Subject: Camera quadcopter for our inspection crews

Hello,

We equip crews who inspect masts, roofs and storm damage. They need a ten-inch FPV camera quadcopter, flown through video goggles. We expect to take 5,000 a year.

It should stay up for 20 minutes without a load, on about 400 W in the hover and a pack of 21.6 V nominal. Ready to fly it may weigh 2.6 kg at most. Crews add their own equipment with their own slings, so rate it for take-off at 4.5 kg. Each rotor mount must carry 40 N of thrust.

It travels in a case of 400 x 400 x 150 mm inside, with propellers and antenna off and the pack on. Work is outdoors in dry weather, up to 35 °C, with dust and hard landings. A crew must be able to change a bent arm with hand tools and no soldering.

The camera is the standard 19 mm type with M2 threads in its sides. It must tilt by hand from level to at least 30 degrees up. No arm or motor may show in the picture, however wide the lens; blurred blades at the edges are acceptable.

Please keep to the interfaces we already stock for: motors on four M3 screws on a 19 mm circle, control boards on a 30.5 mm square, video transmitter on a 20 mm square, SMA antenna, XT90 supply plug and a seven-way JST-XH balance plug for our chargers.

The works cost should stay under 450 euros, with pack, camera and radios. Production goes to your usual light-engineering shop, which works metal and plastics and fits out circuit boards. It has no dust extraction for cutting fibre composites, and any special tool has to pay for itself within the first year.

Regards,
Purchasing, field equipment

---

**What the lift and the twenty minutes ask for**

At 4.5 kg each rotor carries 4.5 × 9.81 / 4 = 11 N; at my budget mass of 2.1 kg it carries 5.2 N. A 254 mm disc needs at least 33 W of air power for 5.2 N, so 133 W for four. If a third of the electrical power ends up there, the hover takes 400 W.

Twenty minutes at 400 W is 133 Wh, and I only want to use four fifths of the pack. For 21.6 V I put six lithium-ion cells in series. One 5 Ah string holds 108 Wh. Even after taking the 426 g of the second string off the budget mass, it lasts about 18 minutes, and its 45 A limit lies below the 46 to 58 A I estimate for a hover at 4.5 kg. Three strings would fly longer, but they bring even the budget mass to over 2.5 kg and leave no room for a heavier frame. Two strings, twelve 21700 cells, give 216 Wh and 90 A, the same as the XT90 plug. Cheaper 4.2 Ah cells would give 181 Wh, and four fifths of that last only 17 minutes on the 520 W that I estimate for 2.5 kg.

**Keeping the arms out of the picture**

A plain X frame with a short body puts the camera behind the front motors, where a wide lens sees the arms. I run the body forward to the front motors' line instead and set the front arms square to it. The level lens then ends at y = -190 mm, 34 mm ahead of the arms' front edges and 28 mm ahead of the motors. Square rear arms would need an equally long body behind, so those sweep back at 45 degrees.

The motors stand 318 mm apart across and 286 mm along. The discs clear each other by 64 and 32 mm, and the tips pass 12 mm from a 40 mm wide cover. With motors and camera cage this is 355 mm wide and 357 mm long. It fits the case unfolded, so I need no hinges in the arms.

**Arms that survive and come off**

One cut frame plate would be the cheapest, but a bent arm would scrap it. Four separate arms lie between a 3 mm clamp plate and a 2.5 mm base plate, each on two M3 screws into press nuts. Carbon laminate would save about 0.25 kg, but the shop can't cut it. I take aluminium, milled from plate and anodised: 7075 for the arms, 6061 for the plates.

The rear arm decides the section, with its motor 225 mm from the point where the arms' centre lines cross. At 40 N the moment at the outer screw is 40 × 176 = 7.0 N m. Through the hole, 22.8 mm of width and 7.5 mm of thickness leave about 33 MPa, so 7075 springs back from over ten times the thrust. The tip bends about 1.1 mm. Both rear arms are cut alike, and one of them is turned over.

Without legs the aircraft would land on its cells. The clamp plate is too narrow for a steady stance, so a leg turned from aluminium stands under each motor, on the motor's own four screws, and reaches 20 mm below the pack's straps. The arms are the springs: at 400 N on each leg the rear ones bend 11 mm, and the two of them take in 4.4 J, as much as 2.5 kg gain in a fall of 0.18 m. If the feet slide with half that force, 200 N × 67 mm put about 160 MPa into the hollow 10 mm stem, where 6061 yields at 240 MPa. A hard landing on one leg alone can still bend its arm.

Slings hook into two 8 mm eyes in the clamp plate, one on each side of the pack. They lie level with the rotors' middle and over 40 mm outside the propellers' discs. The load may be 4.5 - 2.5 = 2.0 kg, and I allow for a jerk of ten times its weight on one eye. That is 200 N × 27 mm = 5.4 N m, or 180 MPa in a 20 mm width of the plate, which also yields at 240 MPa.

**Direct drive**

A gearbox would add mass and wear for nothing, as an outrunner can turn this propeller directly. At 900 rpm/V it would run at 19,400 rpm unloaded; the propeller holds it to about 15,000. At 11 N the rotor turns at about 7,900 rpm and needs 0.17 to 0.21 N m, for a figure of merit of 0.75 to 0.6. The motor gives 0.26 N m lasting, on 25 A in its phases, and 0.62 N m at its peak.

I buy the wound stator, magnets and bearings. The base, bell and flux ring are turned here, and the shaft is headed from wire; 20,000 a year should pay for its tools, once costed. Two 685 bearings carry the shaft. Thrust passes through an M3 screw and a washer into the lower inner ring: 40 N on the screw's 5 mm² is 8 MPa. A wave spring, pressed from 2.0 to 1.2 mm at 17 N/mm, preloads both bearings with 14 N in the direction of the thrust.

The propellers are moulded in glass-filled nylon, two of each hand. The bell's serrated seat drives the hub, under a flanged M5 lock nut.

**Camera, boards and heat**

Two milled 7075 cheeks hold the camera on its own M2 threads. Acetal washers and wave washers give the friction that keeps the tilt. The lens stops on the moulded nose guard when level and on the cover's lip at 35 degrees.

The speed controller lies lowest, on silicone grommets, with two gap pads that lead its heat, estimated at 11 W, into the base plate. The flight controller sits above it, and the video transmitter on the top plate. As the work is in dry weather, I vent the cover instead of sealing it: air enters at the front and flanks and leaves through the roof. Printing 5,000 covers a year would cost too much machine time for the price aim, so the cover is moulded in ASA, with 1.6 mm walls and draft.

**The pack and its wires**

The pack hangs under the clamp plate on two straps, against rubber pads, with its middle 39 mm behind the rotors' middle to balance the nose. A flat thermistor in a slot of the rear pad is pressed on the middle cells through their sleeve. It stays on the aircraft, so the pack needs no third plug. Moulded spacers hold the cells, and stamped copper links are laser welded to them. The front end plate is flat, so a steel-rule die cuts it; only the rear one, with a ledge for the lead clamp, needs a mould. The separator is drawn in phenolic laminate, a fibre composite too, so it must be bought cut or changed to a plain plastic.

Three 18 AWG leads run along each arm in a heat-shrink sleeve, taped down at its outer end. The 10 AWG supply leads are tied to the middle standoffs. The antenna's socket and the supply socket share a moulded holder at the tail.

**Order of work**

Press nuts and the four front standoffs go into the base plate first, then arms, spacers and clamp plate. Motors follow, with the legs on their screws. The speed controller's power leads are soldered while it lies open; then come the flight controller, camera cage, top plate and cover. The pack is strapped on next, the propellers follow, and the plug goes in last.

To change an arm, a crew takes off the pack, undoes four motor screws, which also hold the leg, and two arm screws, frees the sleeve and draws the arm out. The motor stays on its leads. On the front left arm the receiver's aerial clip comes off too.

**Check against the brief**

- Flight of 20 minutes on 400 W: missed on estimate, and to be tested. Four fifths of 216 Wh last 25.9 minutes at 400 W. But at 2.5 kg the hover takes 400 × (2.5 / 2.1)^1.5 = 520 W, and the time falls to 19.9 minutes. So arms and plates must get slightly lighter for 20 minutes. For 400 W the aircraft would have to lose 0.4 kg, more than even carbon laminate would save, so purchasing is asked below to allow more power.
- Mass of 2.6 kg: to be weighed. The budget is 2.1 kg; the aluminium frame may bring it to about 2.4 kg, and the legs, the 5 Ah cells and a fuse to about 2.5 kg.
- Take-off at 4.5 kg: to be tested. The lasting torque covers the hover. The pack feeds all four motors at 22 A each, for an estimated 60 to 80 N against 44 N of weight. Peak torque is for one motor at a time. Slings have two eyes in the clamp plate.
- 40 N at each mount: the arms meet it at 33 MPa, and the arm screws at 40 N × 200 mm / 24 mm = 333 N, or 67 MPa, where class 8.8 yields at 640 MPa. The propeller needs a spin test. Making 40 N takes 718 W of air power from a peak of 0.62 N m × 1,571 rad/s = 974 W, which is optimistic, so that thrust is also to be measured.
- Case: met, at 355 x 357 x 141 mm.
- Arm change without soldering: met.
- Tilt: met, 0 to 35 degrees.
- Picture: met for arms and motors, with lenses of up to 180 degrees. Blades will show at the sides, and the cheeks' tips and the nose guard's edge may show at the bottom of a very wide, level view.
- Stocked interfaces: met, with M3 on a 19 mm circle, 30.5 and 20 mm squares, SMA, XT90 and seven-way JST-XH.
- Dry weather at 35 °C, dust and hard landings: missed for loaded flights of more than about three minutes at 35 °C, else to be tested. I estimate that the cells rise 40 K in 8 minutes on 50 A, and a hover at 4.5 kg may take more. At 35 °C that would make 75 °C, where 60 °C is the usual limit. So the flight controller is to land when the thermistor reads 55 °C, by firmware that isn't in the model yet. At 7 K a minute to begin with, a loaded flight gets there from 35 °C in about three minutes. How far the thermistor lags behind the cells has to be measured. An unloaded hover, on 24 A, makes less than a quarter of that heat, but in 20 minutes still up to 32 K without cooling, so the pack's cooling has to be worked out. Vented boards won't stand rain, and against dust they need a coating and the bearings shields, neither specified yet. Legs and arms take a level fall of 0.18 m by the sum above, but it puts up to 3.3 kN on an arm screw, whose class and seat in the plates are still to be settled.
- 450 euros, and tools that pay for themselves in the first year: not costed. Aluminium from stock, moulded plastics, the headed shaft and a pack of loose cells serve it; the dearer 5 Ah cells and the turned legs work against it.

Two weak spots remain. With 36 N/mm at the tip and about 0.17 kg there, a rear arm rings at 70 to 75 Hz, while an unloaded hover turns at about 90 to 98 Hz, so the rotors are to be balanced to G2.5 and the arms' vibration measured at all speeds. And the pack has no fuse or protection chip, as either could cut the power in the air; the controllers' current limits and the pilot's warning have to do that work, but they can't stop a short in the leads ahead of them.

Four points hold up the release:

1. A fuse at the plus pole must blow on a dead short, but on no flight current. Its rating and an insulated place for it in the pack have to be worked out, and the model that follows doesn't have it yet.
2. Four fifths of the pack last 20 minutes on 518 W at most. Will a hover on up to 518 W, to be measured with the fuse on board, do for purchasing?
3. How long must a loaded flight last at 35 °C? Beyond three minutes the pack needs cooling air or cells of lower resistance.
4. The works cost and each tool's payback have to be reckoned.

design.py (build123d, millimetres) builds the pieces and their assembly, and ends with product, the parts list, where each made piece names the folder of its shop programs. Its other words: bodies: what moves as one, the first standing still; joins: how the copies of a body hold; joints: a tree, each at 0 in the pose drawn; holds_by: the pair that keeps a setting, or hand, or load; flexible: thin and springy; stops: copies that meet at the end of a range; cables: drawn only; order: each copy with the way it comes from, and how far; show: about six seconds of the product at work; in_place: wound, tied or threaded where it sits; yearly: how many are made in a year; spec: the ratings, loads, sizes and flows of such a product; drives: what moves each axis; balances: it walks, flies, swims or balances. Part 1 of 3:

FILE: design.py
"""Ten-inch FPV camera quadcopter. The nose points to -y, the aircraft's left is +x, and the origin lies under the middle of the rotors."""
import math

from build123d import *


# ---------------------------------------------------------------- layout
MOTOR_X, MOTOR_Y = 159, 143
SWEEP = 45  # of the rear arms; the front arms stand square to the body
LEG_CLEAR = 20  # from the ground to the straps under the pack
STRAP_T, PACK_H, PAD_T = 1.5, 45, 1.5
CLAMP_T, ARM_T, PLATE_T, STANDOFF_L = 3, 7.5, 2.5, 30
Z_CLAMP = LEG_CLEAR + STRAP_T + PACK_H + PAD_T
Z_ARM = Z_CLAMP + CLAMP_T
Z_BASE = Z_ARM + ARM_T
Z_DECK = Z_BASE + PLATE_T
Z_TOP = Z_DECK + STANDOFF_L
Z_ROOF = Z_TOP + PLATE_T
M2_CLEAR, M25_CLEAR, M3_CLEAR = 2.2, 2.7, 3.2
M25_SINK, M3_SINK = 5.7, 6.8  # ISO 10642 heads
TAPPING_PILOT, TAPPING_CLEAR = 1.7, 2.4  # ST 2.2 screws
DRAFT, LEAST_DRAFT = 1, 0.6  # of the mouldings
SLOPE, LEAST_SLOPE = (math.tan(math.radians(angle)) for angle in (DRAFT, LEAST_DRAFT))

# ---------------------------------------------------------------- arms
ROOT_W, NECK_W, MOTOR_PAD, MOTOR_PAD_R, ARM_CHAMFER = 26, 16, 25, 7, 0.6
NECK_AT, NECK_R, ROOT_R, ROOT_GAP = 20, 10, 2, 0.1
MOTOR_PCD, SHAFT_RELIEF = 19, 9  # motor face: four M3 on a 19 mm circle
FRONT_ROOT_L, FRONT_BOLTS, ROOT_KEY = 48, (11, 29), 3  # the roots interlock
REAR_ROOT_L, REAR_BOLTS, REAR_ROOT_CUT = 60, (25, 49), 8
LEG_D, LEG_BORE, LEG_FLANGE, LEG_ROOT = 10, (6, 62), (26, 4), 0.8
LEG_L = Z_ARM  # the feet stand on the ground
REAR_ARM_L = MOTOR_X / math.cos(math.radians(SWEEP))
REAR_CROSS_Y = MOTOR_Y - MOTOR_X * math.tan(math.radians(SWEEP))

# ---------------------------------------------------------------- plates
WING_X, WING_U, NOSE_Y, NOSE_X, TAIL_Y, TAIL_X, CORNER_R = 36, 57, -176, 18, 100, 20, 3
FRONT_EDGE, FRONT_HEEL = -MOTOR_Y - ROOT_W / 2, -MOTOR_Y + ROOT_W / 2
DECK_X, WAIST_X, STRAP_EAR_X, STRAP_EAR_L, CLAMP_REAR = 30, 22, 40, 30, 86
TOP_X, TOP_FRONT, TOP_REAR = 17.5, -170, 84
STANDOFF_AF, STANDOFF_X, STANDOFF_YS, STANDOFF_THREAD, FRAME_SPACER_D = 5.5, 13.5, (-122, -16, 78), 9, 6
STANDOFF_D, STANDOFF_END = STANDOFF_AF / math.cos(math.radians(30)), 5.3  # over the corners, and of the chamfered ends
PRESS_NUT_D, PRESS_NUT_HOLE, ACCESS_D = 6.3, 4.2, 6.5
STACK_Y, STACK_PITCH = -72, 30.5  # standard 30.5 mm stack
STRAP_W, STRAP_YS, STRAP_SLOT = 20, (-22, 64), (3, 22)
SLING_EYE, SLING_EYE_D, SLING_EAR_X = (48, 1), 8, 57  # beside the pack, and outside the propellers' discs
SUPPLY_D, LEAD_TIE_Z = 5, 94  # 10 AWG supply leads, tied to the middle standoffs
LEAD_TIE_X, LEAD_TIE_SLANT, LEAD_TIE_R = STANDOFF_X + (STANDOFF_D + SUPPLY_D) / 2, 45, 1.5
CAP_D, CAP_L, CAP_Y, CAP_TIE_Y, TIE_SLOT = 16, 25, -33, -25, (3, 5)
TIE_W, TIE_T, TIE_HEAD = 2.5, 1, (4.5, 4.5, 3.5)
VTX_Y, VTX_PITCH, VTX_SIZE, VTX_H = -90, 20, 30, 13  # standard 20 mm board
RX_Y, RX_SIZE = -149, (13, 22, 4)
PAD_W = 58  # a pad under each strap bears on all three columns of cells
THERMISTOR, THERMISTOR_SLOT = (5, 10, PAD_T), (6, 12)  # it lies in the slot of the rear pad
THERMISTOR_Y = STRAP_YS[1] - STRAP_W / 2 + THERMISTOR_SLOT[1] / 2
FLAT_WASHER_D, FLAT_WASHER_T = 7, 0.5  # ISO 7089 M3
# windows: y of the middle, width, length
BASE_WINDOWS = [(-112, 30, 10), (STACK_Y, 20, 34), (32, 26, 24), (60, 26, 22)]
CLAMP_WINDOWS = [(-106, 26, 22), (STACK_Y, 16, 36), (-42, 26, 14), (37, 32, 28)]
TOP_WINDOWS = [(-121, 14, 18), (-52, 20, 34), (8, 20, 26), (48, 20, 38)]

# ---------------------------------------------------------------- motor, size 3115, heights above the arm
BASE_D, BASE_T, BASE_BEVEL, SEAT_D, TUBE_D, BASE_BORE = 26, 4.5, (1.3, 3), 15, 13, 9
SCALLOP_R, SCALLOP_AT = 5.5, 14
BEARING_ID, BEARING_OD, BEARING_W, BEARING_RINGS, BEARING_Z = 5, 11, 5, (6.9, 7.3), 0.5  # 685
BEARING_SEAT = BEARING_OD - 0.015  # N7
STATOR_D, STATOR_H, STATOR_Z, SLOTS = 31, 15, 6.5, 12
YOKE_D, TOOTH_W, SHOE_T, SLOT_MOUTH, COIL_OVER = 17, 2.6, 1.1, 1.8, 1.5
COIL_ROWS = [(8.8, 4.4), (13.8, 7)]  # radius, width
TUBE_TOP = STATOR_Z + STATOR_H
PRELOAD_OD, PRELOAD_ID, PRELOAD_H, PRELOAD_FREE = 6.8, 5.1, 1.2, 2  # crest-to-crest wave spring; it goes solid before the bell can reach the coils
PRELOAD_TURNS, PRELOAD_WAVES, PRELOAD_T = 5, 2.5, 0.2
UPPER_BEARING_Z = TUBE_TOP - PRELOAD_H - BEARING_W
BELL_D, RING_T, RING_Z, RING_H = 37, 1.4, 7, 16
POLES, MAGNET_H, MAGNET_ARC, AIR_GAP, GLUE_PLAY = 14, 14, 21, 0.25, 0.04
COMB_H, MAGNET_PLAY = 2, 0.1  # teeth of the bell between the magnets
COMB_Z = RING_Z + MAGNET_H - COMB_H
RIM_Z, RIM_TOP, RIM_CHAMFER, SPIGOT_ID, CEILING_Z = RING_Z + RING_H, 24.6, 0.6, 32, 23.5
BOSS_D, BOSS_Z, CONE_TOP, PROP_SEAT_D, PROP_Z = 9, 22.5, 26.2, 16, 27
BELL_WINDOWS, WINDOW_RADII, SPOKE_W, WINDOW_R = 6, (9, 15.6), 2.6, 1.7
SERRATIONS, SERRATION, SERRATION_RADII = 12, (1, 0.3), (4.5, 8)
SHAFT_D, JOURNAL_PLAY, BELL_PRESS, COLLAR_D = 5, 0.01, 0.03, 6.6
SHAFT_FOOT = BEARING_Z  # the screw clamps its washer on the shaft's end, and the washer carries the thrust into the lower inner ring
SHAFT_TOP, PROP_THREAD_L, SHAFT_TAP_L, LEAD_IN = 42.5, 13.5, 7, 0.3  # M5 x 0.8 propeller shaft
PROP_NUT, PROP_NUT_FLANGE = (8, 5.1, 1.5), (11.8, 1, 1.7)  # ISO 7043 M5: flats, thread and collar; the flange across, at its rim and at the flats

# ---------------------------------------------------------------- propeller, 10 x 4.5 inch
BLADES, PROP_PITCH, ROOT_ANGLE, BLEND_R = 3, 114, 29, 15  # inside BLEND_R the root thickens and flattens into the hub
HUB_D, HUB_H, HUB_BORE = 17, 7.5, 5.1
POCKET_RADII, POCKET_RIB, POCKET_DEPTH, POCKET_R = (4.5, 6.5), 5, 5.5, 0.9  # pockets lie between the blades, and a solid spoke behind each root
# radius, chord, thickness, height of the trailing edge, lead of the leading edge
BLADE_ROWS = [(5, 13, 4.9, 0.6, 6), (11, 13.4, 3.9, 0.2, 5.4), (17, 15.5, 3.2, -0.7, 6), (25, 18, 2.8, -1.2, 7), (35, 19.5, 2.6, -0.7, 8), (48, 20.5, 2.3, 0.2, 8.5), (64, 20, 2, 0.9, 8),
              (82, 17.5, 1.7, 1.5, 6.6), (100, 13, 1.4, 1.9, 4.6), (114, 8.6, 1.1, 2.1, 2.4), (122, 5, 0.9, 2.1, 0.5), (127, 1.8, 0.7, 2.1, -1.2)]
# share of the chord from the trailing edge; upper and lower face as shares of the thickness
AEROFOIL = [(0, 0, 0), (0.25, 0.62, 0.1), (0.5, 1, 0.1), (0.72, 1.03, 0.03), (0.9, 0.7, 0), (1, 0.15, 0.15)]
EDGE_LAND = 0.5  # blunt edges, so that the mould fills
# place, hand (1 anticlockwise from above), heading of the first blade
ROTORS = {"front left": (1, -1, -1, 173), "front right": (-1, -1, 1, 6), "rear right": (-1, 1, -1, 165), "rear left": (1, 1, 1, -13)}

# ---------------------------------------------------------------- camera and cage; side views are (y, z)
PIVOT_Y, PIVOT_Z, TILT, TILT_MAX = -170, 96, 10, 35
CAMERA_W, CAMERA_REAR, CAMERA_FRONT, CAMERA_NOSE, CAMERA_TAP_L = 19, 9, 5, 9, 4  # standard 19 mm camera, M2 in its sides
LENS_D, LENS_L, LENS_NECK, GLASS_D, GLASS_RISE, BEZEL_STEP = 14.5, 20, 12, 10.5, 1.2, (12, 0.5)
WASHER_D, WASHER_T, PIVOT_HOLE = 11, 2, 2.1
CHEEK_T, CHEEK_X, CHEEK_R = 4.5, CAMERA_W / 2 + WASHER_T, 1.6
BEAK, CHIN_Y = (-195, 89), -181
CHEEK_OUTLINE = [BEAK, (CHIN_Y, Z_CLAMP), (NOSE_Y - 1.6, Z_CLAMP), (NOSE_Y - 1.6, Z_ARM), (FRONT_EDGE - 1, Z_ARM), (FRONT_EDGE - 1, 94), (-147, 103), (-147, Z_TOP), (-182, Z_TOP), (-186, 108.5)]
CHEEK_WINDOW = [(-190, 90), (-177.5, 90), (-177.5, 106.5), (-182.5, 106.5)]
CHEEK_FOOT_YS, CHEEK_TOP_YS, CHEEK_TAP_L = (-171, -162), (-164, -153), 6.5
GUARD_SCREWS, HEAD_SEAT, WAVE_WASHER = [(-184.5, 82.5), (-178.5, 75.5)], (5.2, 2.7), (5, 0.5)  # DIN 137 M2 under the camera screws
GUARD_SET, GUARD_T, GUARD_LUG, GUARD_PLAY = 1, 1.6, 5, 0.15
GUARD_TOP, GUARD_FOOT, GUARD_ARCH = PIVOT_Z - LENS_D / 2, 70.5, (4.5, 6.2)
GUARD_DEPTH, GUARD_BOSS, GUARD_REST = 7.4, 4.4, (1.6, 4)  # side walls, screw bosses and the rib under the lens
LOUVRES, LOUVRE_PITCH, LOUVRE_SIZE, LOUVRE_AT, LOUVRE_SLANT = 4, 2.3, (8.6, 1), (5.8, 5), 19

# ---------------------------------------------------------------- cover
COVER_X, COVER_WALL, SKIRT_X, SKIRT_SHOULDER, SKIRT_TOP, COVER_R = 20, 1.6, 29, 93, 107, 0.8
HEM_Z, REAR_HEM_Z = Z_DECK + 0.5, Z_ROOF + 0.5  # clear of the plates, so that the wells alone seat
LIP_Z = Z_TOP + 0.3
LIP_Y = PIVOT_Y - ((LIP_Z - PIVOT_Z) * math.cos(math.radians(TILT_MAX)) - LENS_D / 2) / math.sin(math.radians(TILT_MAX))
COVER_ROOF = [(LIP_Y, LIP_Z + 1), (-160, 135), (-132, 141), (-78, 136), (-32, 119), (-9, 118)]
FLARE_YS, SKIRT_END, SKIRT_RAKE = (-136, -114), -42, 16
LEAD_NOTCH, USB_WINDOW = (-108, 18, 11.5), (-76, 97.5, 13, 8)
WELL_D, WELL_BORE, WELL_X, WELL_YS = 10.6, 7.4, 13, (-113, -25)
POST_L, POST_PLAY = 5, 0.4  # self-clinching posts in the top plate reach through the floors of the wells, and take the force of the screws
WELL_FLOOR = POST_L - PLATE_T
VENTS, VENT_PITCH, VENT_SIZE, VENT_AT, VENT_SLANT = 3, 3.3, (5.2, 1), (12.2, 115.3), 35
GILLS, GILL_PITCH, GILL_SIZE, GILL_AT = 4, 2.2, (8, 1.1), (-124, 84.3)
OUTLETS, OUTLET_PITCH, OUTLET_SIZE, OUTLET_AT = 5, 6, (22, 2.4), 10

# ---------------------------------------------------------------- tail and antennas
HOLDER_X, HOLDER_WALL, HOLDER_PLAY, SHELF_T, TUBE_WALL = 14.2, 2.2, 0.3, 2.5, 1.4
KEY_RIB, SMA_DOOR_H, EAR_X, EAR_L, EAR_H = (1.6, 14, 3), 10, 16.8, 9, 4.4
XT90_SIZE, XT90_L, XT90_Z, XT90_FLANGE, XT90_SCREW_X, XT90_PITCH = (22, 11), 15, 88.5, (36, 13, 2.5), 14.5, 11
PLUG_SIZE, PLUG_IN, PLUG_OUT, PLUG_GRIP = (19.6, 8.6), 9, 16, 0.03
ANTENNA_Y, SMA_HOLE, SMA_D, SMA_PITCH, SMA_L, SMA_AF, SMA_NUT_T = 93, 6.5, 6.35, 0.706, 11, 8, 2  # SMA bulkhead, 1/4-36
SMA_WASHER, SMA_RECESS = (9.5, 0.5), 0.8
SMA_SEAT_Z = Z_TOP - SMA_RECESS
ANTENNA_Z, COUPLING_L, BOOT_D, BOOT_L, STEM_D, STEM_L, TIP_D, TIP_L = 114.5, 8, 7.6, 27, 5.8, 82, 12.4, 22.5
CLIP_X, CLIP_W, CLIP_T, CLIP_BARB, CLIP_PLAY = 43, 9, 2.5, 1.3, 0.25
CLIP_PIP = (3, 2.4, 0.8)  # it drops into a hole of the arm
SADDLE_SIZE, SADDLE_Y, SADDLE_Z = (17, 5, 2), -ROOT_W / 2 - CLIP_PLAY, 4
DIPOLE_X, DIPOLE_D, DIPOLE_L, WHIP_D, WHIP_L = 49, 4.5, 27, 2.4, 56
# ties on the dipole and round the leads: turn of the head from the top, and length of the tail that is left standing
DIPOLE_TIE_X, DIPOLE_TIE, WHIP_TIE_X, WHIP_TIE, BUNDLE_TIE = 51.5, (60, 4.5), 57.5, (0, 0), (-25, 8)
WIDE_TIE = 1.4  # the tie at the whip is of the next size

# ---------------------------------------------------------------- motor leads, 18 AWG, three abreast in a heat-shrink sleeve
PHASE_D, PHASE_PITCH, SLEEVE_WALL, SLEEVE_FLAT, SLEEVE_NOSE = 2.3, 2.4, 0.45, 16, (0.35, 3)
SLEEVE_Z = PHASE_PITCH / 2 + SLEEVE_WALL
# distance from the motor, length, and rise of the inner end
LEFT_SLEEVE, RIGHT_SLEEVE, REAR_SLEEVE = (36, 56, 1.6), (33, 83, 2.7), (28, 122, 1)
# between the cover and the sleeve: x, y, z, heading and roll of the three leads
RIGHT_ARCH = [(33.5, -118, 88.5, -75, 20), (34.5, -132, 86.5, -80, 10)]
LEFT_ARCH = [(32.5, -119, 89, -80, 35), (36, -134, 89.5, -50, 90), (45.5, -141.5, 89.5, -15, 55), (54, -143, 86.5, 0, 15), (61, -143, 83.2, 0, 0)]

# ---------------------------------------------------------------- boards
BOARD_T, BOARD_R, BOARD_HOLE, ESC_SIZE, FC_SIZE = 1.6, 2, 4, (50, 64), (38, 50)
GROMMET_D, GROMMET_FLANGE, M3_NUT_T = 6.5, 3, 2.4
GROMMET_H = BOARD_T + 2 * GROMMET_FLANGE
Z_ESC = Z_DECK + M3_NUT_T + GROMMET_FLANGE
Z_FC = Z_ESC + GROMMET_H
PHASE_XS, PHASE_Y, FET_Y, SUPPLY_PAD, CAP_PAD = (7, 14.2, 21.4), 29.7, 23.6, (21.5, 3), (1.7, 29.5)
GAP_PAD = (48, 8, 5)  # under each row of MOSFETs, which sink 0.6 into it: their 11 W flow into the base plate, at about 40 K of rise

# ---------------------------------------------------------------- pack, six in series and two in parallel
CELL_D, CELL_L, CELL_PITCH, CELL_PLAY = 21.7, 70.2, 22.9, 0.3  # 21700, at its largest size over the wrap
BUTTON_D, BUTTON_H, CELL_RING = 10, 0.3, (20.8, 11.5, 0.25)
PACK_FRONT, WRAP_T, WRAP_WINDOW, PACK_R = -36, 0.2, (54, 38, 13), 2.5
CORE_W, CORE_H = 2 * CELL_PITCH + CELL_D, PACK_H - 2 * WRAP_T
STRAP_X = CORE_W / 2 + WRAP_T  # the straps rise straight from the pack's sides
SPACER_T, SPACER_NOTCH, WAY_D, WAY_WALL, WAY_L, WAY_DRAFT = 3, (10, 3), 8.1, 0.9, 8, 0.5
LINK_T, LINK_W, LINK_R, LINK_BEND, END_T = 0.3, 14, 4, 0.3, 2
BRIDGE_HOLE = 13  # its edge lies shut in between cells and end plate, 2.4 mm behind the wall of the lead way
LEAD_X, TAB_W, TAB_L = CELL_PITCH / 2 - 0.5, 6.4, 10
TAB_AT = CELL_PITCH - LEAD_X - SUPPLY_D / 2  # from the middle of its cells to the face on which the lead lies
SEPARATOR_T, SEPARATOR_WINDOW, LAP_AT, LAP_L = 4, (46, 12), 20.7, 3.9
MIDDLE_HALF = SEPARATOR_T / 2 + LINK_T
CELLS_HALF = CELL_L + MIDDLE_HALF
PACK_HALF = CELLS_HALF + LINK_T + END_T + WRAP_T
PACK_Y, PACK_Z = PACK_FRONT + PACK_HALF, LEG_CLEAR + STRAP_T + PACK_H / 2
LEDGE_WALL, LEDGE_R, GRIP_POCKET = 1.8, 1, (13, 3.2, 3)
LEDGE_SIZE, GRIP_L, GRIP_T, GRIP_PINCH, GRIP_SCREW_X, GRIP_HOLES = (46, 9, 14), 7, 5.5, 0.6, 18.5, (2.3, 3.2)  # lead clamp; pilot and clearance of ST 2.9 screws
CORE_D, CORE_PITCH, CORE_PINCH = 0.8, 1, 0.1  # 28 AWG cores
TAPS, TAP_Z, TAP_HOLE = 7, (SUPPLY_D + CORE_D) / 2, 3
BALANCE_PLUG, BALANCE_PITCH, BALANCE_Z = (18, 8, 5), 2.5, 12  # JST-XH, seven ways

UP = (Align.CENTER, Align.CENTER, Align.MIN)
DOWN = (Align.CENTER, Align.CENTER, Align.MAX)


def both(points):
    """Each point and its mirror image across the middle plane."""
    return [(side * x, *rest) for x, *rest in points for side in (1, -1)]


def on_rear_arm(u, v=0):
    """The place u along the left rear arm and v across it."""
    c, s = math.cos(math.radians(SWEEP)), math.sin(math.radians(SWEEP))
    return u * c - v * s, REAR_CROSS_Y + u * s + v * c


def square(pitch, y=0):
    return both([(pitch / 2, y - pitch / 2), (pitch / 2, y + pitch / 2)])


ARM_BOLTS = both([(x, -MOTOR_Y) for x in FRONT_BOLTS] + [on_rear_arm(u) for u in REAR_BOLTS])
STANDOFFS = both([(STANDOFF_X, y) for y in STANDOFF_YS])
BODY_STANDOFFS, TAIL_STANDOFFS = STANDOFFS[:4], STANDOFFS[4:]
WELLS = both([(WELL_X, y) for y in WELL_YS])
STACK_HOLES, VTX_HOLES = square(STACK_PITCH, STACK_Y), square(VTX_PITCH, VTX_Y)
CHEEK_FEET = both([(CHEEK_X + CHEEK_T / 2, y) for y in CHEEK_FOOT_YS])
CHEEK_TOPS = both([(CHEEK_X + CHEEK_T / 2, y) for y in CHEEK_TOP_YS])
MOTOR_HOLES = square(MOTOR_PCD / math.sqrt(2))
REAR_WING = [on_rear_arm(WING_U, -ROOT_W / 2), on_rear_arm(WING_U, ROOT_W / 2)]


def outline(points, radius=0):
    """A polygon through the points, with rounded corners."""
    with BuildSketch() as sketch:
        with BuildLine():
            Polyline(*points, close=True)
        make_face()
        if radius:
            fillet(sketch.vertices(), radius)
    return sketch.sketch


def mirrored(half, radius=0):
    """The outline whose left half runs through the points."""
    return outline(half + [(-x, y) for x, y in reversed(half)], radius)


def prism(sketch, plane, start, end):
    """The sketch, laid on the plane and drawn out along its normal from start to end."""
    return extrude(plane.offset(start) * sketch, amount=end - start, dir=plane.z_dir, mode=Mode.PRIVATE)


def drafted(sketch, plane, length, angle=DRAFT):
    """The sketch, laid on the plane and drawn out along its normal with draft; it widens if the angle is negative."""
    with BuildPart() as part:
        for face in sketch.faces():
            with BuildPart() as solid:
                extrude(face, amount=length, dir=(0, 0, 1))
                draft(solid.faces().sort_by(Axis.Z)[1:-1], Plane.XY, angle)
    return plane * part.part


def turned(points):
    """The section (radius, z) of a round piece."""
    return Plane.XZ * outline(points)


def sector(radii, angle, rib=0, corner=0):
    """A piece of a ring about +x, less half a rib along each side."""
    with BuildSketch() as sketch:
        Circle(radii[1])
        Circle(radii[0], mode=Mode.SUBTRACT)
        apex, reach = rib / 2 / math.sin(math.radians(angle / 2)), 2 * radii[1]
        spread = reach * math.tan(math.radians(angle / 2))
        Polygon((apex, 0), (apex + reach, -spread), (apex + reach, spread), align=None, mode=Mode.INTERSECT)
        if corner:
            fillet(sketch.vertices(), corner)
    return sketch.sketch


# ================================================================ frame
# The arms are of 7075, which springs back from 11 times the full thrust. A rear arm bends 1.1 mm under that thrust, and rings at about 73 Hz.
def arm(length, root_l, root, holes):
    """An arm along +x from the body's middle plane, with the motor at length."""
    with BuildPart() as part:
        with BuildSketch() as plan:
            neck = length - NECK_AT
            add(outline([*root, (root_l, -ROOT_W / 2), (neck, -NECK_W / 2), (length, -NECK_W / 2), (length, NECK_W / 2), (neck, NECK_W / 2), (root_l, ROOT_W / 2)]))
            fillet([v for v in plan.vertices() if v.X < root_l - 1], ROOT_R)
            with Locations((length, 0)):
                RectangleRounded(MOTOR_PAD, MOTOR_PAD, MOTOR_PAD_R)
            fillet([v for v in plan.vertices() if neck + 1 < v.X < length and abs(abs(v.Y) - NECK_W / 2) < 0.01], NECK_R)
        extrude(amount=ARM_T)
        chamfer(part.edges().filter_by(Axis.Z, reverse=True), ARM_CHAMFER)
        with Locations(*[(length + x, y) for x, y in MOTOR_HOLES], *[(x, 0) for x in holes]):
            Hole(M3_CLEAR / 2)
        with Locations((length, 0)):
            Hole(SHAFT_RELIEF / 2)
    return part.part


def make_front_arm():
    side, gap = ROOT_W / 2, ROOT_GAP
    return arm(MOTOR_X, FRONT_ROOT_L, [(gap + ROOT_KEY, side), (gap + ROOT_KEY, ROOT_KEY), (gap - ROOT_KEY, -ROOT_KEY), (gap - ROOT_KEY, -side)], (*FRONT_BOLTS, CLIP_X))


def make_rear_arm():
    """The mitre butts against the other arm, which is the same piece turned over."""
    side, cut = ROOT_W / 2, REAR_ROOT_CUT * math.sqrt(2)
    return arm(REAR_ARM_L, REAR_ROOT_L, [(side + ROOT_GAP, side), (cut / 2 + ROOT_GAP, cut / 2), (cut + side, -side)], REAR_BOLTS)


def windows(rows):
    with BuildSketch() as sketch:
        for y, width, length in rows:
            with Locations((0, y)):
                RectangleRounded(width, length, CORNER_R)
    return sketch.sketch


def make_base_plate():
    with BuildPart() as part:
        with BuildSketch():
            add(mirrored([(WING_X, FRONT_EDGE), (WING_X, FRONT_HEEL), (DECK_X, FRONT_HEEL + 8), (DECK_X, -4.4), *REAR_WING, (TAIL_X, 48), (TAIL_X, TAIL_Y)], CORNER_R))
            add(windows(BASE_WINDOWS), mode=Mode.SUBTRACT)
            with Locations(*both([(CAP_D / 2 + TIE_T / 2, CAP_TIE_Y)])):
                SlotOverall(*TIE_SLOT[::-1], rotation=90, mode=Mode.SUBTRACT)
        extrude(amount=PLATE_T)
        with Locations(*STANDOFFS, *STACK_HOLES):
            Hole(M3_CLEAR / 2)
        with Locations(*ARM_BOLTS):
            Hole(PRESS_NUT_HOLE / 2)
    return part.part


def make_clamp_plate():
    front_ear, rear_ear = ([(STRAP_EAR_X, y - STRAP_EAR_L / 2), (STRAP_EAR_X, y + STRAP_EAR_L / 2)] for y in STRAP_YS)
    with BuildPart() as part:
        with BuildSketch():
            add(mirrored([(NOSE_X, NOSE_Y), (NOSE_X, FRONT_EDGE - 6), (NOSE_X + 6, FRONT_EDGE), (WING_X, FRONT_EDGE), (WING_X, FRONT_HEEL), (WAIST_X, FRONT_HEEL + 18),
                          (WAIST_X, -48), *front_ear, (SLING_EAR_X, front_ear[1][1]), (SLING_EAR_X, SLING_EYE[1] + 4), *REAR_WING, *rear_ear, (TAIL_X, CLAMP_REAR)], CORNER_R))
            add(windows(CLAMP_WINDOWS), mode=Mode.SUBTRACT)
            with Locations(*both([(STRAP_X + STRAP_SLOT[0] / 2, y) for y in STRAP_YS])):
                RectangleRounded(*STRAP_SLOT, 1, mode=Mode.SUBTRACT)
        extrude(amount=CLAMP_T)
        with Locations(*BODY_STANDOFFS):  # a driver reaches the screws under the standoffs
            Hole(ACCESS_D / 2)
        with Locations(*both([SLING_EYE])):
            Hole(SLING_EYE_D / 2)
        for places, clear, sink in ((ARM_BOLTS + TAIL_STANDOFFS + STACK_HOLES, M3_CLEAR, M3_SINK), (CHEEK_FEET, M25_CLEAR, M25_SINK)):
            with Locations(*[Location((x, y, 0), (180, 0, 0)) for x, y in places]):
                CounterSinkHole(clear / 2, sink / 2, counter_sink_angle=90)
    return part.part


def make_top_plate():
    with BuildPart() as part:
        with BuildSketch():
            add(mirrored([(TOP_X, TOP_FRONT), (TOP_X, TOP_REAR)], CORNER_R))
            add(windows(TOP_WINDOWS), mode=Mode.SUBTRACT)
        extrude(amount=PLATE_T)
        for places, clear in ((STANDOFFS, M3_CLEAR), (CHEEK_TOPS, M25_CLEAR), (VTX_HOLES, M2_CLEAR), (WELLS, PRESS_NUT_HOLE)):
            with Locations(*places):
                Hole(clear / 2)
    return part.part


def bush(outside, bore, length, edge=0):
    with BuildPart() as part:
        Cylinder(outside / 2, length, align=UP)
        if edge:
            chamfer(part.edges().filter_by(GeomType.CIRCLE), edge)
        Hole(bore / 2)
    return part.part


def make_standoff():
    """A spanner holds it by its flats."""
    with BuildPart() as part:
        Cylinder(STANDOFF_END / 2 + 1, STANDOFF_L, align=UP)
        chamfer(part.edges().filter_by(GeomType.CIRCLE), 1)
        with BuildSketch():
            RegularPolygon(STANDOFF_AF / 2, 6, major_radius=False)
        extrude(amount=STANDOFF_L, mode=Mode.INTERSECT)
        with Locations((0, 0, STANDOFF_L), Location((0, 0, 0), (180, 0, 0))):
            Hole(3 / 2, STANDOFF_THREAD)
            Hole(2.5 / 2, STANDOFF_THREAD + 2)
    return part.part


def make_tail_spacer():
    """It ties the base plate to the clamp plate at the tail, and likewise under the stack."""
    return bush(FRAME_SPACER_D, M3_CLEAR, ARM_T, LEAD_IN)


def make_landing_leg():
    """Clamped under the arm by the motor's screws, so that the arm springs and the pack stays off the ground. The origin is on the arm's underside."""
    stem, (bore, depth), (flange, thick) = LEG_D / 2, LEG_BORE, LEG_FLANGE
    with BuildPart() as part:
        revolve(turned([(0, -LEG_L), (stem - 1, -LEG_L), (stem, 1 - LEG_L), (stem, -thick - LEG_ROOT), (stem + LEG_ROOT, -thick), (flange / 2, -thick), (flange / 2, 0),
                        (bore / 2, 0), (bore / 2, -depth), (0, -depth)]), Axis.Z)
        with Locations(*MOTOR_HOLES):
            Hole(M3_CLEAR / 2)
    return part.part


def make_pack_pad():
    with BuildPart() as part:
        with BuildSketch():
            RectangleRounded(PAD_W, STRAP_W, CORNER_R)
            with Locations(*both([(STANDOFF_X, STRAP_W / 2)])):  # notches under the screws of the standoffs
                SlotCenterToCenter(STRAP_W - 2 * (STANDOFF_YS[1] - STRAP_YS[0]), ACCESS_D, rotation=90, mode=Mode.SUBTRACT)
            with Locations((0, -STRAP_W / 2)):  # a slot for the thermistor
                Rectangle(THERMISTOR_SLOT[0], 2 * THERMISTOR_SLOT[1], mode=Mode.SUBTRACT)
        extrude(amount=PAD_T)
    return part.part


def sleeve_path(sleeve):
    """Its middle line, inward from the motor's axis. It lies on the arm, and lifts toward the body with the leads."""
    start, length, rise = sleeve
    flat = Edge.make_line((-start, 0, SLEEVE_Z), (-start - SLEEVE_FLAT, 0, SLEEVE_Z))
    return Wire([flat, Edge.make_tangent_arc(flat @ 1, flat % 1, (-start - length, 0, SLEEVE_Z + rise))])


def lead_sleeve(sleeve):
    """Shrunk on the three leads, and drawn down at both ends."""
    path, (step, run) = sleeve_path(sleeve), SLEEVE_NOSE
    with BuildPart() as part:
        with BuildSketch(Plane(path @ 0, x_dir=(0, 1, 0), z_dir=path % 0)):
            SlotCenterToCenter(2 * PHASE_PITCH, 2 * SLEEVE_Z)
            SlotCenterToCenter(2 * PHASE_PITCH, PHASE_PITCH, mode=Mode.SUBTRACT)
        sweep(path=path)
        for end in (0, -1):
            face = part.faces().sort_by(Axis.X)[end]
            chamfer(face.outer_wire().edges(), step, run, reference=face)
    return part.part


def make_left_lead_sleeve():
    return lead_sleeve(LEFT_SLEEVE)


def make_right_lead_sleeve():
    return lead_sleeve(RIGHT_SLEEVE)


def make_rear_lead_sleeve():
    return lead_sleeve(REAR_SLEEVE)


def make_arm_clip():
    """Snaps over the arm from the front, and carries the receiver's dipole on a saddle. The origin is on the arm's top."""
    front, back, low = -ROOT_W / 2 - CLIP_PLAY, ROOT_W / 2 + CLIP_PLAY, -ARM_T - CLIP_PLAY
    end, shoulder, top = back + 3 * CLIP_BARB, SADDLE_Y + SADDLE_SIZE[1] / 2, SADDLE_Z + SADDLE_SIZE[2]
    saddle = [(shoulder, SADDLE_Z), (shoulder, top), (front - CLIP_T, top)]
    with BuildSketch() as section:
        add(outline([(front - CLIP_T, low - CLIP_T), (end, low - CLIP_T), (end, low), (back, low + CLIP_BARB), (back, low), (front, low), (front, 0), (back, 0), (back, -CLIP_BARB),
                     (end, 0), (end, CLIP_T), (front, CLIP_T), (front, SADDLE_Z), *saddle]))
        fillet([v for v in section.vertices() if v.X < shoulder - 1 and v.Y < CLIP_T + 0.1], 0.6)
    with BuildPart() as part:
        add(drafted(section.sketch, Plane.YZ, CLIP_W / 2, LEAST_DRAFT))
        mirror(about=Plane.YZ)
        add(drafted(outline([*saddle, (front - CLIP_T, SADDLE_Z)]), Plane.YZ, SADDLE_SIZE[0], LEAST_DRAFT))
        with Locations((0, 0, -CLIP_PIP[2])):
            Cone(CLIP_PIP[1] / 2, CLIP_PIP[0] / 2, CLIP_PIP[2] + 0.1, align=UP)
    return part.part


# ================================================================ motor
def make_motor_base():
    bore, seat, tube, low_seat = BASE_BORE / 2, BEARING_SEAT / 2, (TUBE_D - GLUE_PLAY) / 2, BEARING_Z + BEARING_W
    with BuildPart() as part:
        revolve(turned([(seat + LEAD_IN, 0), (BASE_D / 2, 0), (BASE_D / 2, BASE_T - BASE_BEVEL[1]), (BASE_D / 2 - BASE_BEVEL[0], BASE_T), (SEAT_D / 2, BASE_T), (SEAT_D / 2, STATOR_Z), (tube, STATOR_Z),
                        (tube, TUBE_TOP - LEAD_IN), (tube - LEAD_IN, TUBE_TOP), (seat + LEAD_IN, TUBE_TOP), (seat, TUBE_TOP - LEAD_IN), (seat, UPPER_BEARING_Z),
                        (bore, UPPER_BEARING_Z), (bore, low_seat), (seat, low_seat), (seat, LEAD_IN)]), Axis.Z)
        with PolarLocations(SCALLOP_AT, 4):  # ways for the leads and the cooling air
            Hole(SCALLOP_R)
        with Locations(*MOTOR_HOLES):
            Hole(3 / 2)
    return part.part


def make_bell():
    """Its spigot ends in a comb that spaces the magnets."""
    # the finished rotor is balanced to G2.5 with dabs of epoxy paste inside the spigot, which are left out
    rim, spigot, bore = BELL_D / 2, (BELL_D - GLUE_PLAY) / 2 - RING_T, SHAFT_D / 2
    with BuildPart() as part:
        revolve(turned([(bore, BOSS_Z + LEAD_IN), (bore + LEAD_IN, BOSS_Z), (BOSS_D / 2, BOSS_Z), (BOSS_D / 2, CEILING_Z), (SPIGOT_ID / 2, CEILING_Z), (SPIGOT_ID / 2, COMB_Z),
                        (spigot - LEAD_IN, COMB_Z), (spigot, COMB_Z + LEAD_IN), (spigot, RIM_Z), (rim, RIM_Z),
                        (rim, RIM_TOP - RIM_CHAMFER), (rim - RIM_CHAMFER, RIM_TOP), (PROP_SEAT_D / 2, CONE_TOP), (PROP_SEAT_D / 2, PROP_Z), (bore, PROP_Z)]), Axis.Z)
        with BuildSketch(Plane.XY.offset(COMB_Z)):
            with PolarLocations(0, POLES):
                add(sector((STATOR_D / 2, rim), MAGNET_ARC, -MAGNET_PLAY))
        extrude(amount=COMB_H, mode=Mode.SUBTRACT)
        with BuildSketch(Plane.XY.offset(CEILING_Z)):
            with PolarLocations(0, BELL_WINDOWS):
                add(sector(WINDOW_RADII, 360 / BELL_WINDOWS, SPOKE_W, WINDOW_R))
        extrude(amount=PROP_Z - CEILING_Z, mode=Mode.SUBTRACT)
        with BuildSketch(Plane.XY.offset(PROP_Z)):  # serrations bite into the propeller's hub
            with PolarLocations(sum(SERRATION_RADII) / 2, SERRATIONS):
                SlotCenterToCenter(SERRATION_RADII[1] - SERRATION_RADII[0], SERRATION[0])
        extrude(amount=-SERRATION[1], mode=Mode.SUBTRACT)
    return part.part


def make_flux_ring():
    with BuildPart() as part:
        add(bush(BELL_D, BELL_D - 2 * RING_T, RING_H))
        chamfer(part.edges().filter_by(GeomType.CIRCLE), LEAD_IN)
    return part.part


def make_motor_shaft():
    journal, seat, thread = (SHAFT_D - JOURNAL_PLAY) / 2, (SHAFT_D + BELL_PRESS) / 2, SHAFT_D / 2
    with BuildPart() as part:
        revolve(turned([(0, SHAFT_FOOT), (journal - LEAD_IN, SHAFT_FOOT), (journal, SHAFT_FOOT + LEAD_IN), (journal, TUBE_TOP), (COLLAR_D / 2, TUBE_TOP), (COLLAR_D / 2, BOSS_Z), (seat, BOSS_Z),
                        (seat, PROP_Z), (thread, PROP_Z), (thread, SHAFT_TOP - 2 * LEAD_IN), (thread - 2 * LEAD_IN, SHAFT_TOP), (0, SHAFT_TOP)]), Axis.Z)
        with Locations(Location((0, 0, SHAFT_FOOT), (180, 0, 0))):
            Hole(3 / 2, SHAFT_TAP_L)
            Hole(2.5 / 2, SHAFT_TAP_L + 2)
    return part.part


def make_preload_spring():
    """Between the shaft's collar and the upper inner ring. It lifts the shaft, as the thrust does, and so keeps both bearings on their shoulders without play."""
    return bush(PRELOAD_OD, PRELOAD_ID, PRELOAD_H)


def make_stator_core():
    with BuildPart() as part:
        with BuildSketch():
            Circle(YOKE_D / 2)
            with PolarLocations(0, SLOTS, 180 / SLOTS):
                Rectangle(STATOR_D / 2 - SHOE_T / 2, TOOTH_W, align=(Align.MIN, Align.CENTER))
                add(sector((STATOR_D / 2 - SHOE_T, STATOR_D / 2), 360 / SLOTS, SLOT_MOUTH))
            Circle(TUBE_D / 2, mode=Mode.SUBTRACT)
        extrude(amount=STATOR_H)
    return part.part


def make_winding():
    """Twelve coils, and the ring of links under them."""
    with BuildPart() as coil:
        for radius, width in COIL_ROWS:
            with BuildSketch(Plane.YZ.offset(radius)):
                with Locations((0, STATOR_H / 2)):
                    RectangleRounded(width, STATOR_H + 2 * COIL_OVER, COIL_OVER)
        loft()
        Box(STATOR_D, TOOTH_W, STATOR_H, align=UP, mode=Mode.SUBTRACT)
    with BuildPart() as part:
        with PolarLocations(0, SLOTS, 180 / SLOTS):
            add(coil.part)
        with Locations((0, 0, -COIL_OVER + 0.2)):
            add(bush(YOKE_D + 3, YOKE_D - 0.6, COIL_OVER - 0.5))
    return part.part


def make_magnet():
    with BuildPart() as part:
        extrude(sector((STATOR_D / 2 + AIR_GAP, (BELL_D - GLUE_PLAY) / 2 - RING_T), MAGNET_ARC), amount=MAGNET_H)
    return part.part


def make_inner_ring():
    return bush(BEARING_RINGS[0], BEARING_ID, BEARING_W)


def make_outer_ring():
    return bush(BEARING_OD, BEARING_RINGS[1], BEARING_W, LEAD_IN)


# ================================================================ propeller
def blade_faces(row, hand):
    """Points (y, z) of the upper and the lower face at one station, from the trailing edge to the leading edge."""
    radius, chord, thickness, height, lead = row
    angle = min(math.atan(PROP_PITCH / (2 * math.pi * radius)), math.radians(ROOT_ANGLE) * min(1, radius / BLEND_R))
    run, rise, crown = chord * math.cos(angle), chord * math.sin(angle), thickness - EDGE_LAND
    upper = [(hand * (lead - run + s * run), height + s * rise + EDGE_LAND + top * crown) for s, top, _ in AEROFOIL]
    lower = [(hand * (lead - run + s * run), height + s * rise + bottom * crown) for s, _, bottom in AEROFOIL]
    return upper, lower


def blade_curve(radius, points):
    return Edge.make_spline([Vector(radius, y, z) for y, z in points], parameters=[s for s, _, _ in AEROFOIL])


def propeller(hand):
    sections = []
    for row in BLADE_ROWS:
        upper, lower = (blade_curve(row[0], face) for face in blade_faces(row, hand))
        sections.append(Face(Wire([upper, Edge.make_line(upper @ 1, lower @ 1), lower, Edge.make_line(lower @ 0, upper @ 0)])))
    with BuildPart() as blade:
        loft(sections)
    with BuildPart() as part:
        Cone(HUB_D / 2, HUB_D / 2 - HUB_H * LEAST_SLOPE, HUB_H, rotation=(0, 0, 180), align=UP)
        with PolarLocations(0, BLADES):
            add(blade.part)
        Hole(HUB_BORE / 2)
        with BuildSketch(Plane.XY.offset(HUB_H)):
            with PolarLocations(0, BLADES, 180 / BLADES):
                add(sector(POCKET_RADII, 360 / BLADES, POCKET_RIB, POCKET_R))
        extrude(amount=-POCKET_DEPTH, taper=DRAFT, mode=Mode.SUBTRACT)
    return part.part


def make_propeller_ccw():
    return propeller(1)


def make_propeller_cw():
    return propeller(-1)


# ================================================================ camera cage; the cheeks have their origin on the tilt axis
def from_pivot(points):
    return [(y - PIVOT_Y, z - PIVOT_Z) for y, z in points]


def cheek_plan():
    """The side view of a cheek, with its window."""
    with BuildSketch() as sketch:
        add(outline(from_pivot(CHEEK_OUTLINE)))
        fillet(sketch.vertices().filter_by(lambda v: v.Y > Z_CLAMP - PIVOT_Z + 0.1), CHEEK_R)
        add(outline(from_pivot(CHEEK_WINDOW), CHEEK_R), mode=Mode.SUBTRACT)
    return sketch.sketch


def make_left_cheek():
    with BuildPart() as part:
        add(prism(cheek_plan(), Plane.YZ, 0, CHEEK_T))
        for places, clear in (([(0, 0)], PIVOT_HOLE), (from_pivot(GUARD_SCREWS), TAPPING_CLEAR)):
            with Locations(*[Location((CHEEK_T, y, z), (0, 90, 0)) for y, z in places]):
                CounterBoreHole(clear / 2, HEAD_SEAT[0] / 2, HEAD_SEAT[1])
        with Locations(*[Location((CHEEK_T / 2, y - PIVOT_Y, Z_ARM - PIVOT_Z), (180, 0, 0)) for y in CHEEK_FOOT_YS], *[(CHEEK_T / 2, y - PIVOT_Y, Z_TOP - PIVOT_Z) for y in CHEEK_TOP_YS]):
            Hole(2.5 / 2, CHEEK_TAP_L)
            Hole(2.05 / 2, CHEEK_TAP_L + 1.5)
    return part.part


def make_right_cheek():
    left = make_left_cheek()
    with BuildPart() as part:
        mirror(left, about=Plane.YZ)
    return part.part


def guard_face():
    """The outside of the nose guard, set in from the cheeks' lower edges, with y running up the slope from the beak."""
    beak, chin = Vector(0, *BEAK), Vector(0, CHIN_Y, Z_CLAMP)
    outward = Vector(1, 0, 0).cross(beak - chin).normalized()
    return Plane(beak - outward * GUARD_SET, x_dir=(1, 0, 0), z_dir=outward)


def guard_screws():
    """Their places (y, z) in the guard."""
    return [tuple(guard_face().to_local_coords(Vector(0, y, z)))[1:] for y, z in GUARD_SCREWS]


def make_nose_guard():
    """A louvred plate between the cheeks, with two screw bosses on each side wall. A rib stops the lens when the camera is level."""
    face, half, wall_h = guard_face(), CHEEK_X - GUARD_PLAY, GUARD_DEPTH - GUARD_T
    top, foot = ((z + depth * face.z_dir.Z - face.origin.Z) / face.y_dir.Z for z, depth in ((GUARD_TOP, GUARD_T), (GUARD_FOOT, 0)))
    level = face.z_dir.Z / face.y_dir.Z
    side_view = outline([(top, -GUARD_T), (foot, -GUARD_T), (foot + wall_h * SLOPE, -GUARD_DEPTH), (top + wall_h * level, -GUARD_DEPTH)])
    back = Plane((0, 0, -GUARD_T), x_dir=(-1, 0, 0), z_dir=(0, 0, -1))
    with BuildSketch() as walls:
        with Locations(*both([(half, foot / 2)])):
            Rectangle(2 * GUARD_T, -2 * foot)
        with Locations(*both([(half, y) for y, _ in guard_screws()])):
            RectangleRounded(2 * GUARD_LUG, GUARD_BOSS + 1, 1)
    with BuildSketch() as rib:
        with Locations((0, top)):
            RectangleRounded(GUARD_REST[0], 4 * GUARD_REST[1], 0.5)
    with BuildPart() as part:
        add(drafted(walls.sketch, back, wall_h))
        add(drafted(rib.sketch, back, GUARD_REST[1]))
        add(prism(side_view, Plane.YZ, -half, half), mode=Mode.INTERSECT)
        with BuildSketch():
            add(mirrored([(half, top), (half, foot)]))
            for side in (1, -1):
                with Locations(*[(side * LOUVRE_AT[0], -LOUVRE_AT[1] - k * LOUVRE_PITCH) for k in range(LOUVRES)]):
                    SlotOverall(*LOUVRE_SIZE, rotation=side * LOUVRE_SLANT, mode=Mode.SUBTRACT)
            add(mirrored([(half - GUARD_T, foot - GUARD_ARCH[1]), (half - GUARD_T, foot + 1), (GUARD_ARCH[0], foot + GUARD_ARCH[1])], GUARD_T), mode=Mode.SUBTRACT)
        extrude(amount=-GUARD_T)
        with Locations(*[Location((0, y, z), (0, 90, 0)) for y, z in guard_screws()]):
            Hole(TAPPING_PILOT / 2)
    return part.part


def make_tilt_washer():
    return bush(WASHER_D, M2_CLEAR, WASHER_T)


def make_camera():
    """The lens looks along -y."""
    with BuildPart() as part:
        with BuildSketch(Plane.XZ.offset(-CAMERA_REAR)):
            RectangleRounded(CAMERA_W, CAMERA_W, 1)
        extrude(amount=CAMERA_REAR + CAMERA_FRONT)
        with BuildSketch(Plane.XZ.offset(CAMERA_FRONT)):
            RectangleRounded(CAMERA_W, CAMERA_W, 1)
        with BuildSketch(Plane.XZ.offset(CAMERA_NOSE)):
            RectangleRounded(LENS_D, LENS_D, LENS_D / 2 - 0.5)
        loft()
        for start, end, d in ((CAMERA_NOSE, CAMERA_NOSE + 2, LENS_NECK), (CAMERA_NOSE + 2, LENS_L, LENS_D)):
            with BuildSketch(Plane.XZ.offset(start)):
                Circle(d / 2)
            extrude(amount=end - start)
        chamfer(part.faces().sort_by(Axis.Y)[0].edges(), 0.5)
        with Locations(Location((0, -LENS_L, 0), (90, 0, 0))):
            CounterBoreHole(GLASS_D / 2, BEZEL_STEP[0] / 2, BEZEL_STEP[1], GLASS_RISE + 1)
        with Locations(*[Location((side * CAMERA_W / 2, 0, 0), (0, side * 90, 0)) for side in (1, -1)]):
            Hole(2 / 2, CAMERA_TAP_L + 1)
    return part.part


def make_lens_glass():
    with BuildPart() as part:
        with BuildSketch(Plane.XZ):
            with BuildLine():
                Polyline((0, GLASS_RISE + 1), (0, 0), (GLASS_D / 2, 0), (GLASS_D / 2, 1))
                TangentArc((0, GLASS_RISE + 1), (GLASS_D / 2, 1), tangent=(1, 0))
            make_face()
        revolve(axis=Axis.Z)
    return part.part


# ================================================================ cover
def cover_body(inset):
    """The cover's shape, a hood with a skirt, each the meet of its views; with an inset, the room inside it."""
    low, (front, _), (rear, rear_z) = Z_DECK - 3 * COVER_WALL, COVER_ROOF[0], COVER_ROOF[-1]
    hood_x, skirt_x = (lambda z: COVER_X - (z - LIP_Z) * SLOPE), (lambda z: SKIRT_X - (z - HEM_Z) * SLOPE)
    side = outline([*COVER_ROOF, (rear + (rear_z - low) * SLOPE, low), (front - SKIRT_RAKE, low), (front - SKIRT_RAKE / 2, LIP_Z - 10)])
    hood = mirrored([(hood_x(z), z) for z in (low, 2 * Z_TOP)])
    shoulder, neck = Vector(skirt_x(SKIRT_SHOULDER), SKIRT_SHOULDER), Vector(hood_x(SKIRT_TOP), SKIRT_TOP)
    skirt = mirrored([(skirt_x(low), low), tuple(shoulder)[:2], tuple(neck + (neck - shoulder) / 2)[:2]])
    start, end = Vector(hood_x(HEM_Z), FLARE_YS[0]), Vector(SKIRT_X, FLARE_YS[1])
    flare = mirrored([tuple(2 * start - end)[:2], tuple(2 * end - start)[:2], (2 * end.X - start.X, SKIRT_END + SKIRT_RAKE + COVER_WALL)])
    if inset:
        side, hood, skirt, flare = (offset(view, -inset, kind=Kind.INTERSECTION, mode=Mode.PRIVATE) for view in (side, hood, skirt, flare))
    with BuildPart() as skirts:
        add(prism(skirt, Plane.XZ, front, -2 * front))
        add(drafted(flare, Plane.XY.offset(low), Z_TOP - low), mode=Mode.INTERSECT)
    with BuildPart() as part:
        add(prism(side, Plane.YZ, -2 * SKIRT_X, 2 * SKIRT_X))
        add(prism(hood, Plane.XZ, front, -2 * front), mode=Mode.INTERSECT)
        fillet([edge for edge in part.edges() if edge.center().Z > Z_DECK and abs(edge.center().X) > 1], COVER_R)
        add(skirts.part)
    return part.part


def cover_hem():
    """The lower edge of the cover in its side view, from front to rear."""
    (front, _), (rear, _) = COVER_ROOF[0], COVER_ROOF[-1]
    return [(front, LIP_Z), (front + 3 * COVER_WALL, LIP_Z), (FLARE_YS[0] - 2, HEM_Z), (SKIRT_END, HEM_Z), (SKIRT_END + SKIRT_RAKE, Z_TOP), (rear - 4 * COVER_WALL, Z_TOP),
            (rear - 2 * COVER_WALL, REAR_HEM_Z), (rear + 1, REAR_HEM_Z)]


def cover_wells(width, floor):
    """Four round-ended wells, which open to the sides and widen upward."""
    with BuildSketch() as plan:
        with Locations(*both([(WELL_X + COVER_X / 2, y) for y in WELL_YS])):
            SlotCenterToCenter(COVER_X, width)
    return drafted(plan.sketch, Plane.XY.offset(floor), STANDOFF_L, -DRAFT)


def cover_room():
    with BuildPart() as room:
        add(cover_body(COVER_WALL))
        add(cover_wells(WELL_D, Z_ROOF), mode=Mode.SUBTRACT)
        fillet(room.edges(Select.NEW), COVER_R)
    return room.part

def make_cover():
    """A hood over the radios, with skirts beside the boards. It stands on the top plate on four wells, with screws of its own."""
    hem, high = cover_hem(), 2 * Z_TOP
    with BuildPart() as part:
        add(cover_body(0))
        add(cover_room(), mode=Mode.SUBTRACT)
        add(prism(outline([*hem, (hem[-1][0], high), (hem[0][0], high)]), Plane.YZ, -2 * SKIRT_X, 2 * SKIRT_X), mode=Mode.INTERSECT)
        add(cover_wells(WELL_BORE, Z_ROOF + WELL_FLOOR), mode=Mode.SUBTRACT)
        with Locations(*[(x, y, Z_ROOF + WELL_FLOOR) for x, y in WELLS]):
            Hole((PRESS_NUT_HOLE + POST_PLAY) / 2, WELL_FLOOR)
        with BuildSketch(Plane.XZ.offset(-COVER_ROOF[1][0])):  # slanted vents in the front
            for side in (1, -1):
                with Locations(*[(side * VENT_AT[0], VENT_AT[1] + k * VENT_PITCH) for k in range(VENTS)]):
                    SlotOverall(*VENT_SIZE, rotation=side * VENT_SLANT)
        extrude(amount=COVER_ROOF[1][0] - LIP_Y, mode=Mode.SUBTRACT)
        with BuildSketch(Plane.YZ):  # gills in the flares, and notches for the motor leads
            with Locations(*[(GILL_AT[0], GILL_AT[1] + k * GILL_PITCH) for k in range(GILLS)]):
                SlotOverall(*GILL_SIZE)
            with Locations((LEAD_NOTCH[0], Z_DECK)):
                RectangleRounded(LEAD_NOTCH[1], 2 * LEAD_NOTCH[2], COVER_WALL)
        extrude(amount=SKIRT_X + 1, both=True, mode=Mode.SUBTRACT)
        with BuildSketch(Plane.YZ):  # for the flight controller's USB plug
            with Locations(USB_WINDOW[:2]):
                RectangleRounded(*USB_WINDOW[2:], COVER_WALL)
        extrude(amount=SKIRT_X, mode=Mode.SUBTRACT)
        with BuildSketch(Plane.XY.offset(Z_ROOF)):  # the air leaves through the roof behind the transmitter
            with Locations(*[(0, COVER_ROOF[3][0] + OUTLET_AT + k * OUTLET_PITCH) for k in range(OUTLETS)]):
                SlotOverall(*OUTLET_SIZE)
        extrude(amount=STANDOFF_L, mode=Mode.SUBTRACT)
    return part.part


# ================================================================ tail
def holder_windows():
    """Windows for both sockets in the tail holder's rear wall, and pilot holes for the screws of the supply socket."""
    length, socket_z = TAIL_Y - STANDOFF_YS[2], XT90_Z - Z_DECK
    with BuildPart() as part:
        with BuildSketch(Plane.XZ.offset(-length)):
            with Locations((0, socket_z)):
                RectangleRounded(XT90_SIZE[0] + HOLDER_PLAY, XT90_SIZE[1] + HOLDER_PLAY, 1)
            with Locations((0, STANDOFF_L - SHELF_T - SMA_DOOR_H / 2)):
                Rectangle(SMA_AF + HOLDER_PLAY, SMA_DOOR_H)
        extrude(amount=HOLDER_WALL + 0.5)
        with Locations(*[Location((x, length, z), (90, 0, 0)) for x, z in both([(XT90_SCREW_X, socket_z)])]):
            Cylinder(TAPPING_PILOT / 2, EAR_L - 1.2, align=UP)
    return part.part


def make_tail_holder():
    """A hood that slides over the tail standoffs, and holds the supply socket and the antenna. The origin lies between the standoffs, on the base plate."""
    length, bore, under, ear_z = TAIL_Y - STANDOFF_YS[2], STANDOFF_D + HOLDER_PLAY, STANDOFF_L - SHELF_T, XT90_Z - Z_DECK + EAR_H / 2
    mouth, downward = bore / 2 + STANDOFF_L / 2 * LEAST_SLOPE, Plane((0, 0, STANDOFF_L), x_dir=(-1, 0, 0), z_dir=(0, 0, -1))
    with BuildSketch() as room:
        RectangleRounded(2 * (HOLDER_X - HOLDER_WALL), 2 * (length - HOLDER_WALL), HOLDER_WALL / 2)
    with BuildPart() as ears:  # for the screws of the supply socket
        add(drafted(mirrored([(EAR_X, length - EAR_L), (EAR_X, length + 1)]), downward.offset(STANDOFF_L - ear_z), EAR_H))
        split(bisect_by=Plane((0, length - EAR_L, ear_z), z_dir=(0, -SLOPE, -1)))
    with BuildPart() as part:
        add(drafted(mirrored([(HOLDER_X, 0), (HOLDER_X - length * SLOPE, length + 1)]), downward, STANDOFF_L, LEAST_DRAFT))
        add(ears.part)
        split(bisect_by=Plane.XZ.offset(-length))
        add(drafted(room.sketch, Plane.XY, under, LEAST_DRAFT), mode=Mode.SUBTRACT)
        with Locations(*both([(STANDOFF_X, 0)])):
            Cone(mouth + TUBE_WALL, mouth + TUBE_WALL + STANDOFF_L * LEAST_SLOPE, STANDOFF_L, align=UP)
        with Locations(*[Location((x, 0, STANDOFF_L / 2), (turn, 0, 0)) for x in (STANDOFF_X, -STANDOFF_X) for turn in (0, 180)]):
            Cone(bore / 2, mouth, STANDOFF_L / 2, align=UP, mode=Mode.SUBTRACT)
        with Locations(*both([((SMA_AF + HOLDER_PLAY + KEY_RIB[0]) / 2, length - KEY_RIB[1] / 2, under)])):  # two ribs key the hexagon of the antenna's socket
            Box(*KEY_RIB, align=DOWN)
        with BuildSketch(Plane.XY.offset(STANDOFF_L)):  # the antenna's socket slides in from behind, with its lead on
            with Locations((0, length)):
                SlotCenterToCenter(2 * (TAIL_Y - ANTENNA_Y), SMA_HOLE, rotation=90)
        extrude(amount=-SHELF_T, mode=Mode.SUBTRACT)
        with Locations((0, ANTENNA_Y - STANDOFF_YS[2], STANDOFF_L)):  # its washer drops into a recess, and bars the way out
            Hole(SMA_WASHER[0] / 2 + HOLDER_PLAY, SMA_RECESS)
        add(holder_windows(), mode=Mode.SUBTRACT)
    return part.part


def make_supply_socket():
    """XT90 panel socket; its mouth looks along +z."""
    with BuildPart() as part:
        with BuildSketch():
            RectangleRounded(*XT90_FLANGE[:2], CORNER_R)
            with Locations(*both([(XT90_SCREW_X, 0)])):
                Circle(TAPPING_CLEAR / 2, mode=Mode.SUBTRACT)
        extrude(amount=XT90_FLANGE[2])
        with BuildSketch():
            RectangleRounded(*XT90_SIZE, 1)
        extrude(amount=-XT90_L)
        extrude(Plane.XY.offset(XT90_FLANGE[2]) * plug_section(), amount=-PLUG_IN, dir=(0, 0, 1), mode=Mode.SUBTRACT)
    return part.part


def plug_section(grip=0):
    """Two cut corners key the plug."""
    with BuildSketch() as sketch:
        Rectangle(PLUG_SIZE[0] + grip, PLUG_SIZE[1] + grip)
        chamfer(sketch.vertices().group_by(Axis.X)[0], 2.5)
    return sketch.sketch


def make_pack_plug():
    with BuildPart() as part:
        with BuildSketch():
            RectangleRounded(*XT90_SIZE, 2)
        extrude(amount=PLUG_OUT)
        extrude(plug_section(PLUG_GRIP), amount=-PLUG_IN, dir=(0, 0, 1))
    return part.part


def make_antenna_socket():
    with BuildPart() as part:
        Cylinder(SMA_D / 2, SMA_L, align=UP)
        with BuildSketch():
            RegularPolygon(SMA_AF / 2, 6, major_radius=False, rotation=30)
        extrude(amount=-2)
        Box(6, 6, 9, align=DOWN)
    return part.part


def make_antenna_washer():
    return bush(SMA_WASHER[0], SMA_HOLE, SMA_WASHER[1])


def make_antenna_nut():
    return nut(SMA_D, SMA_AF, SMA_NUT_T)
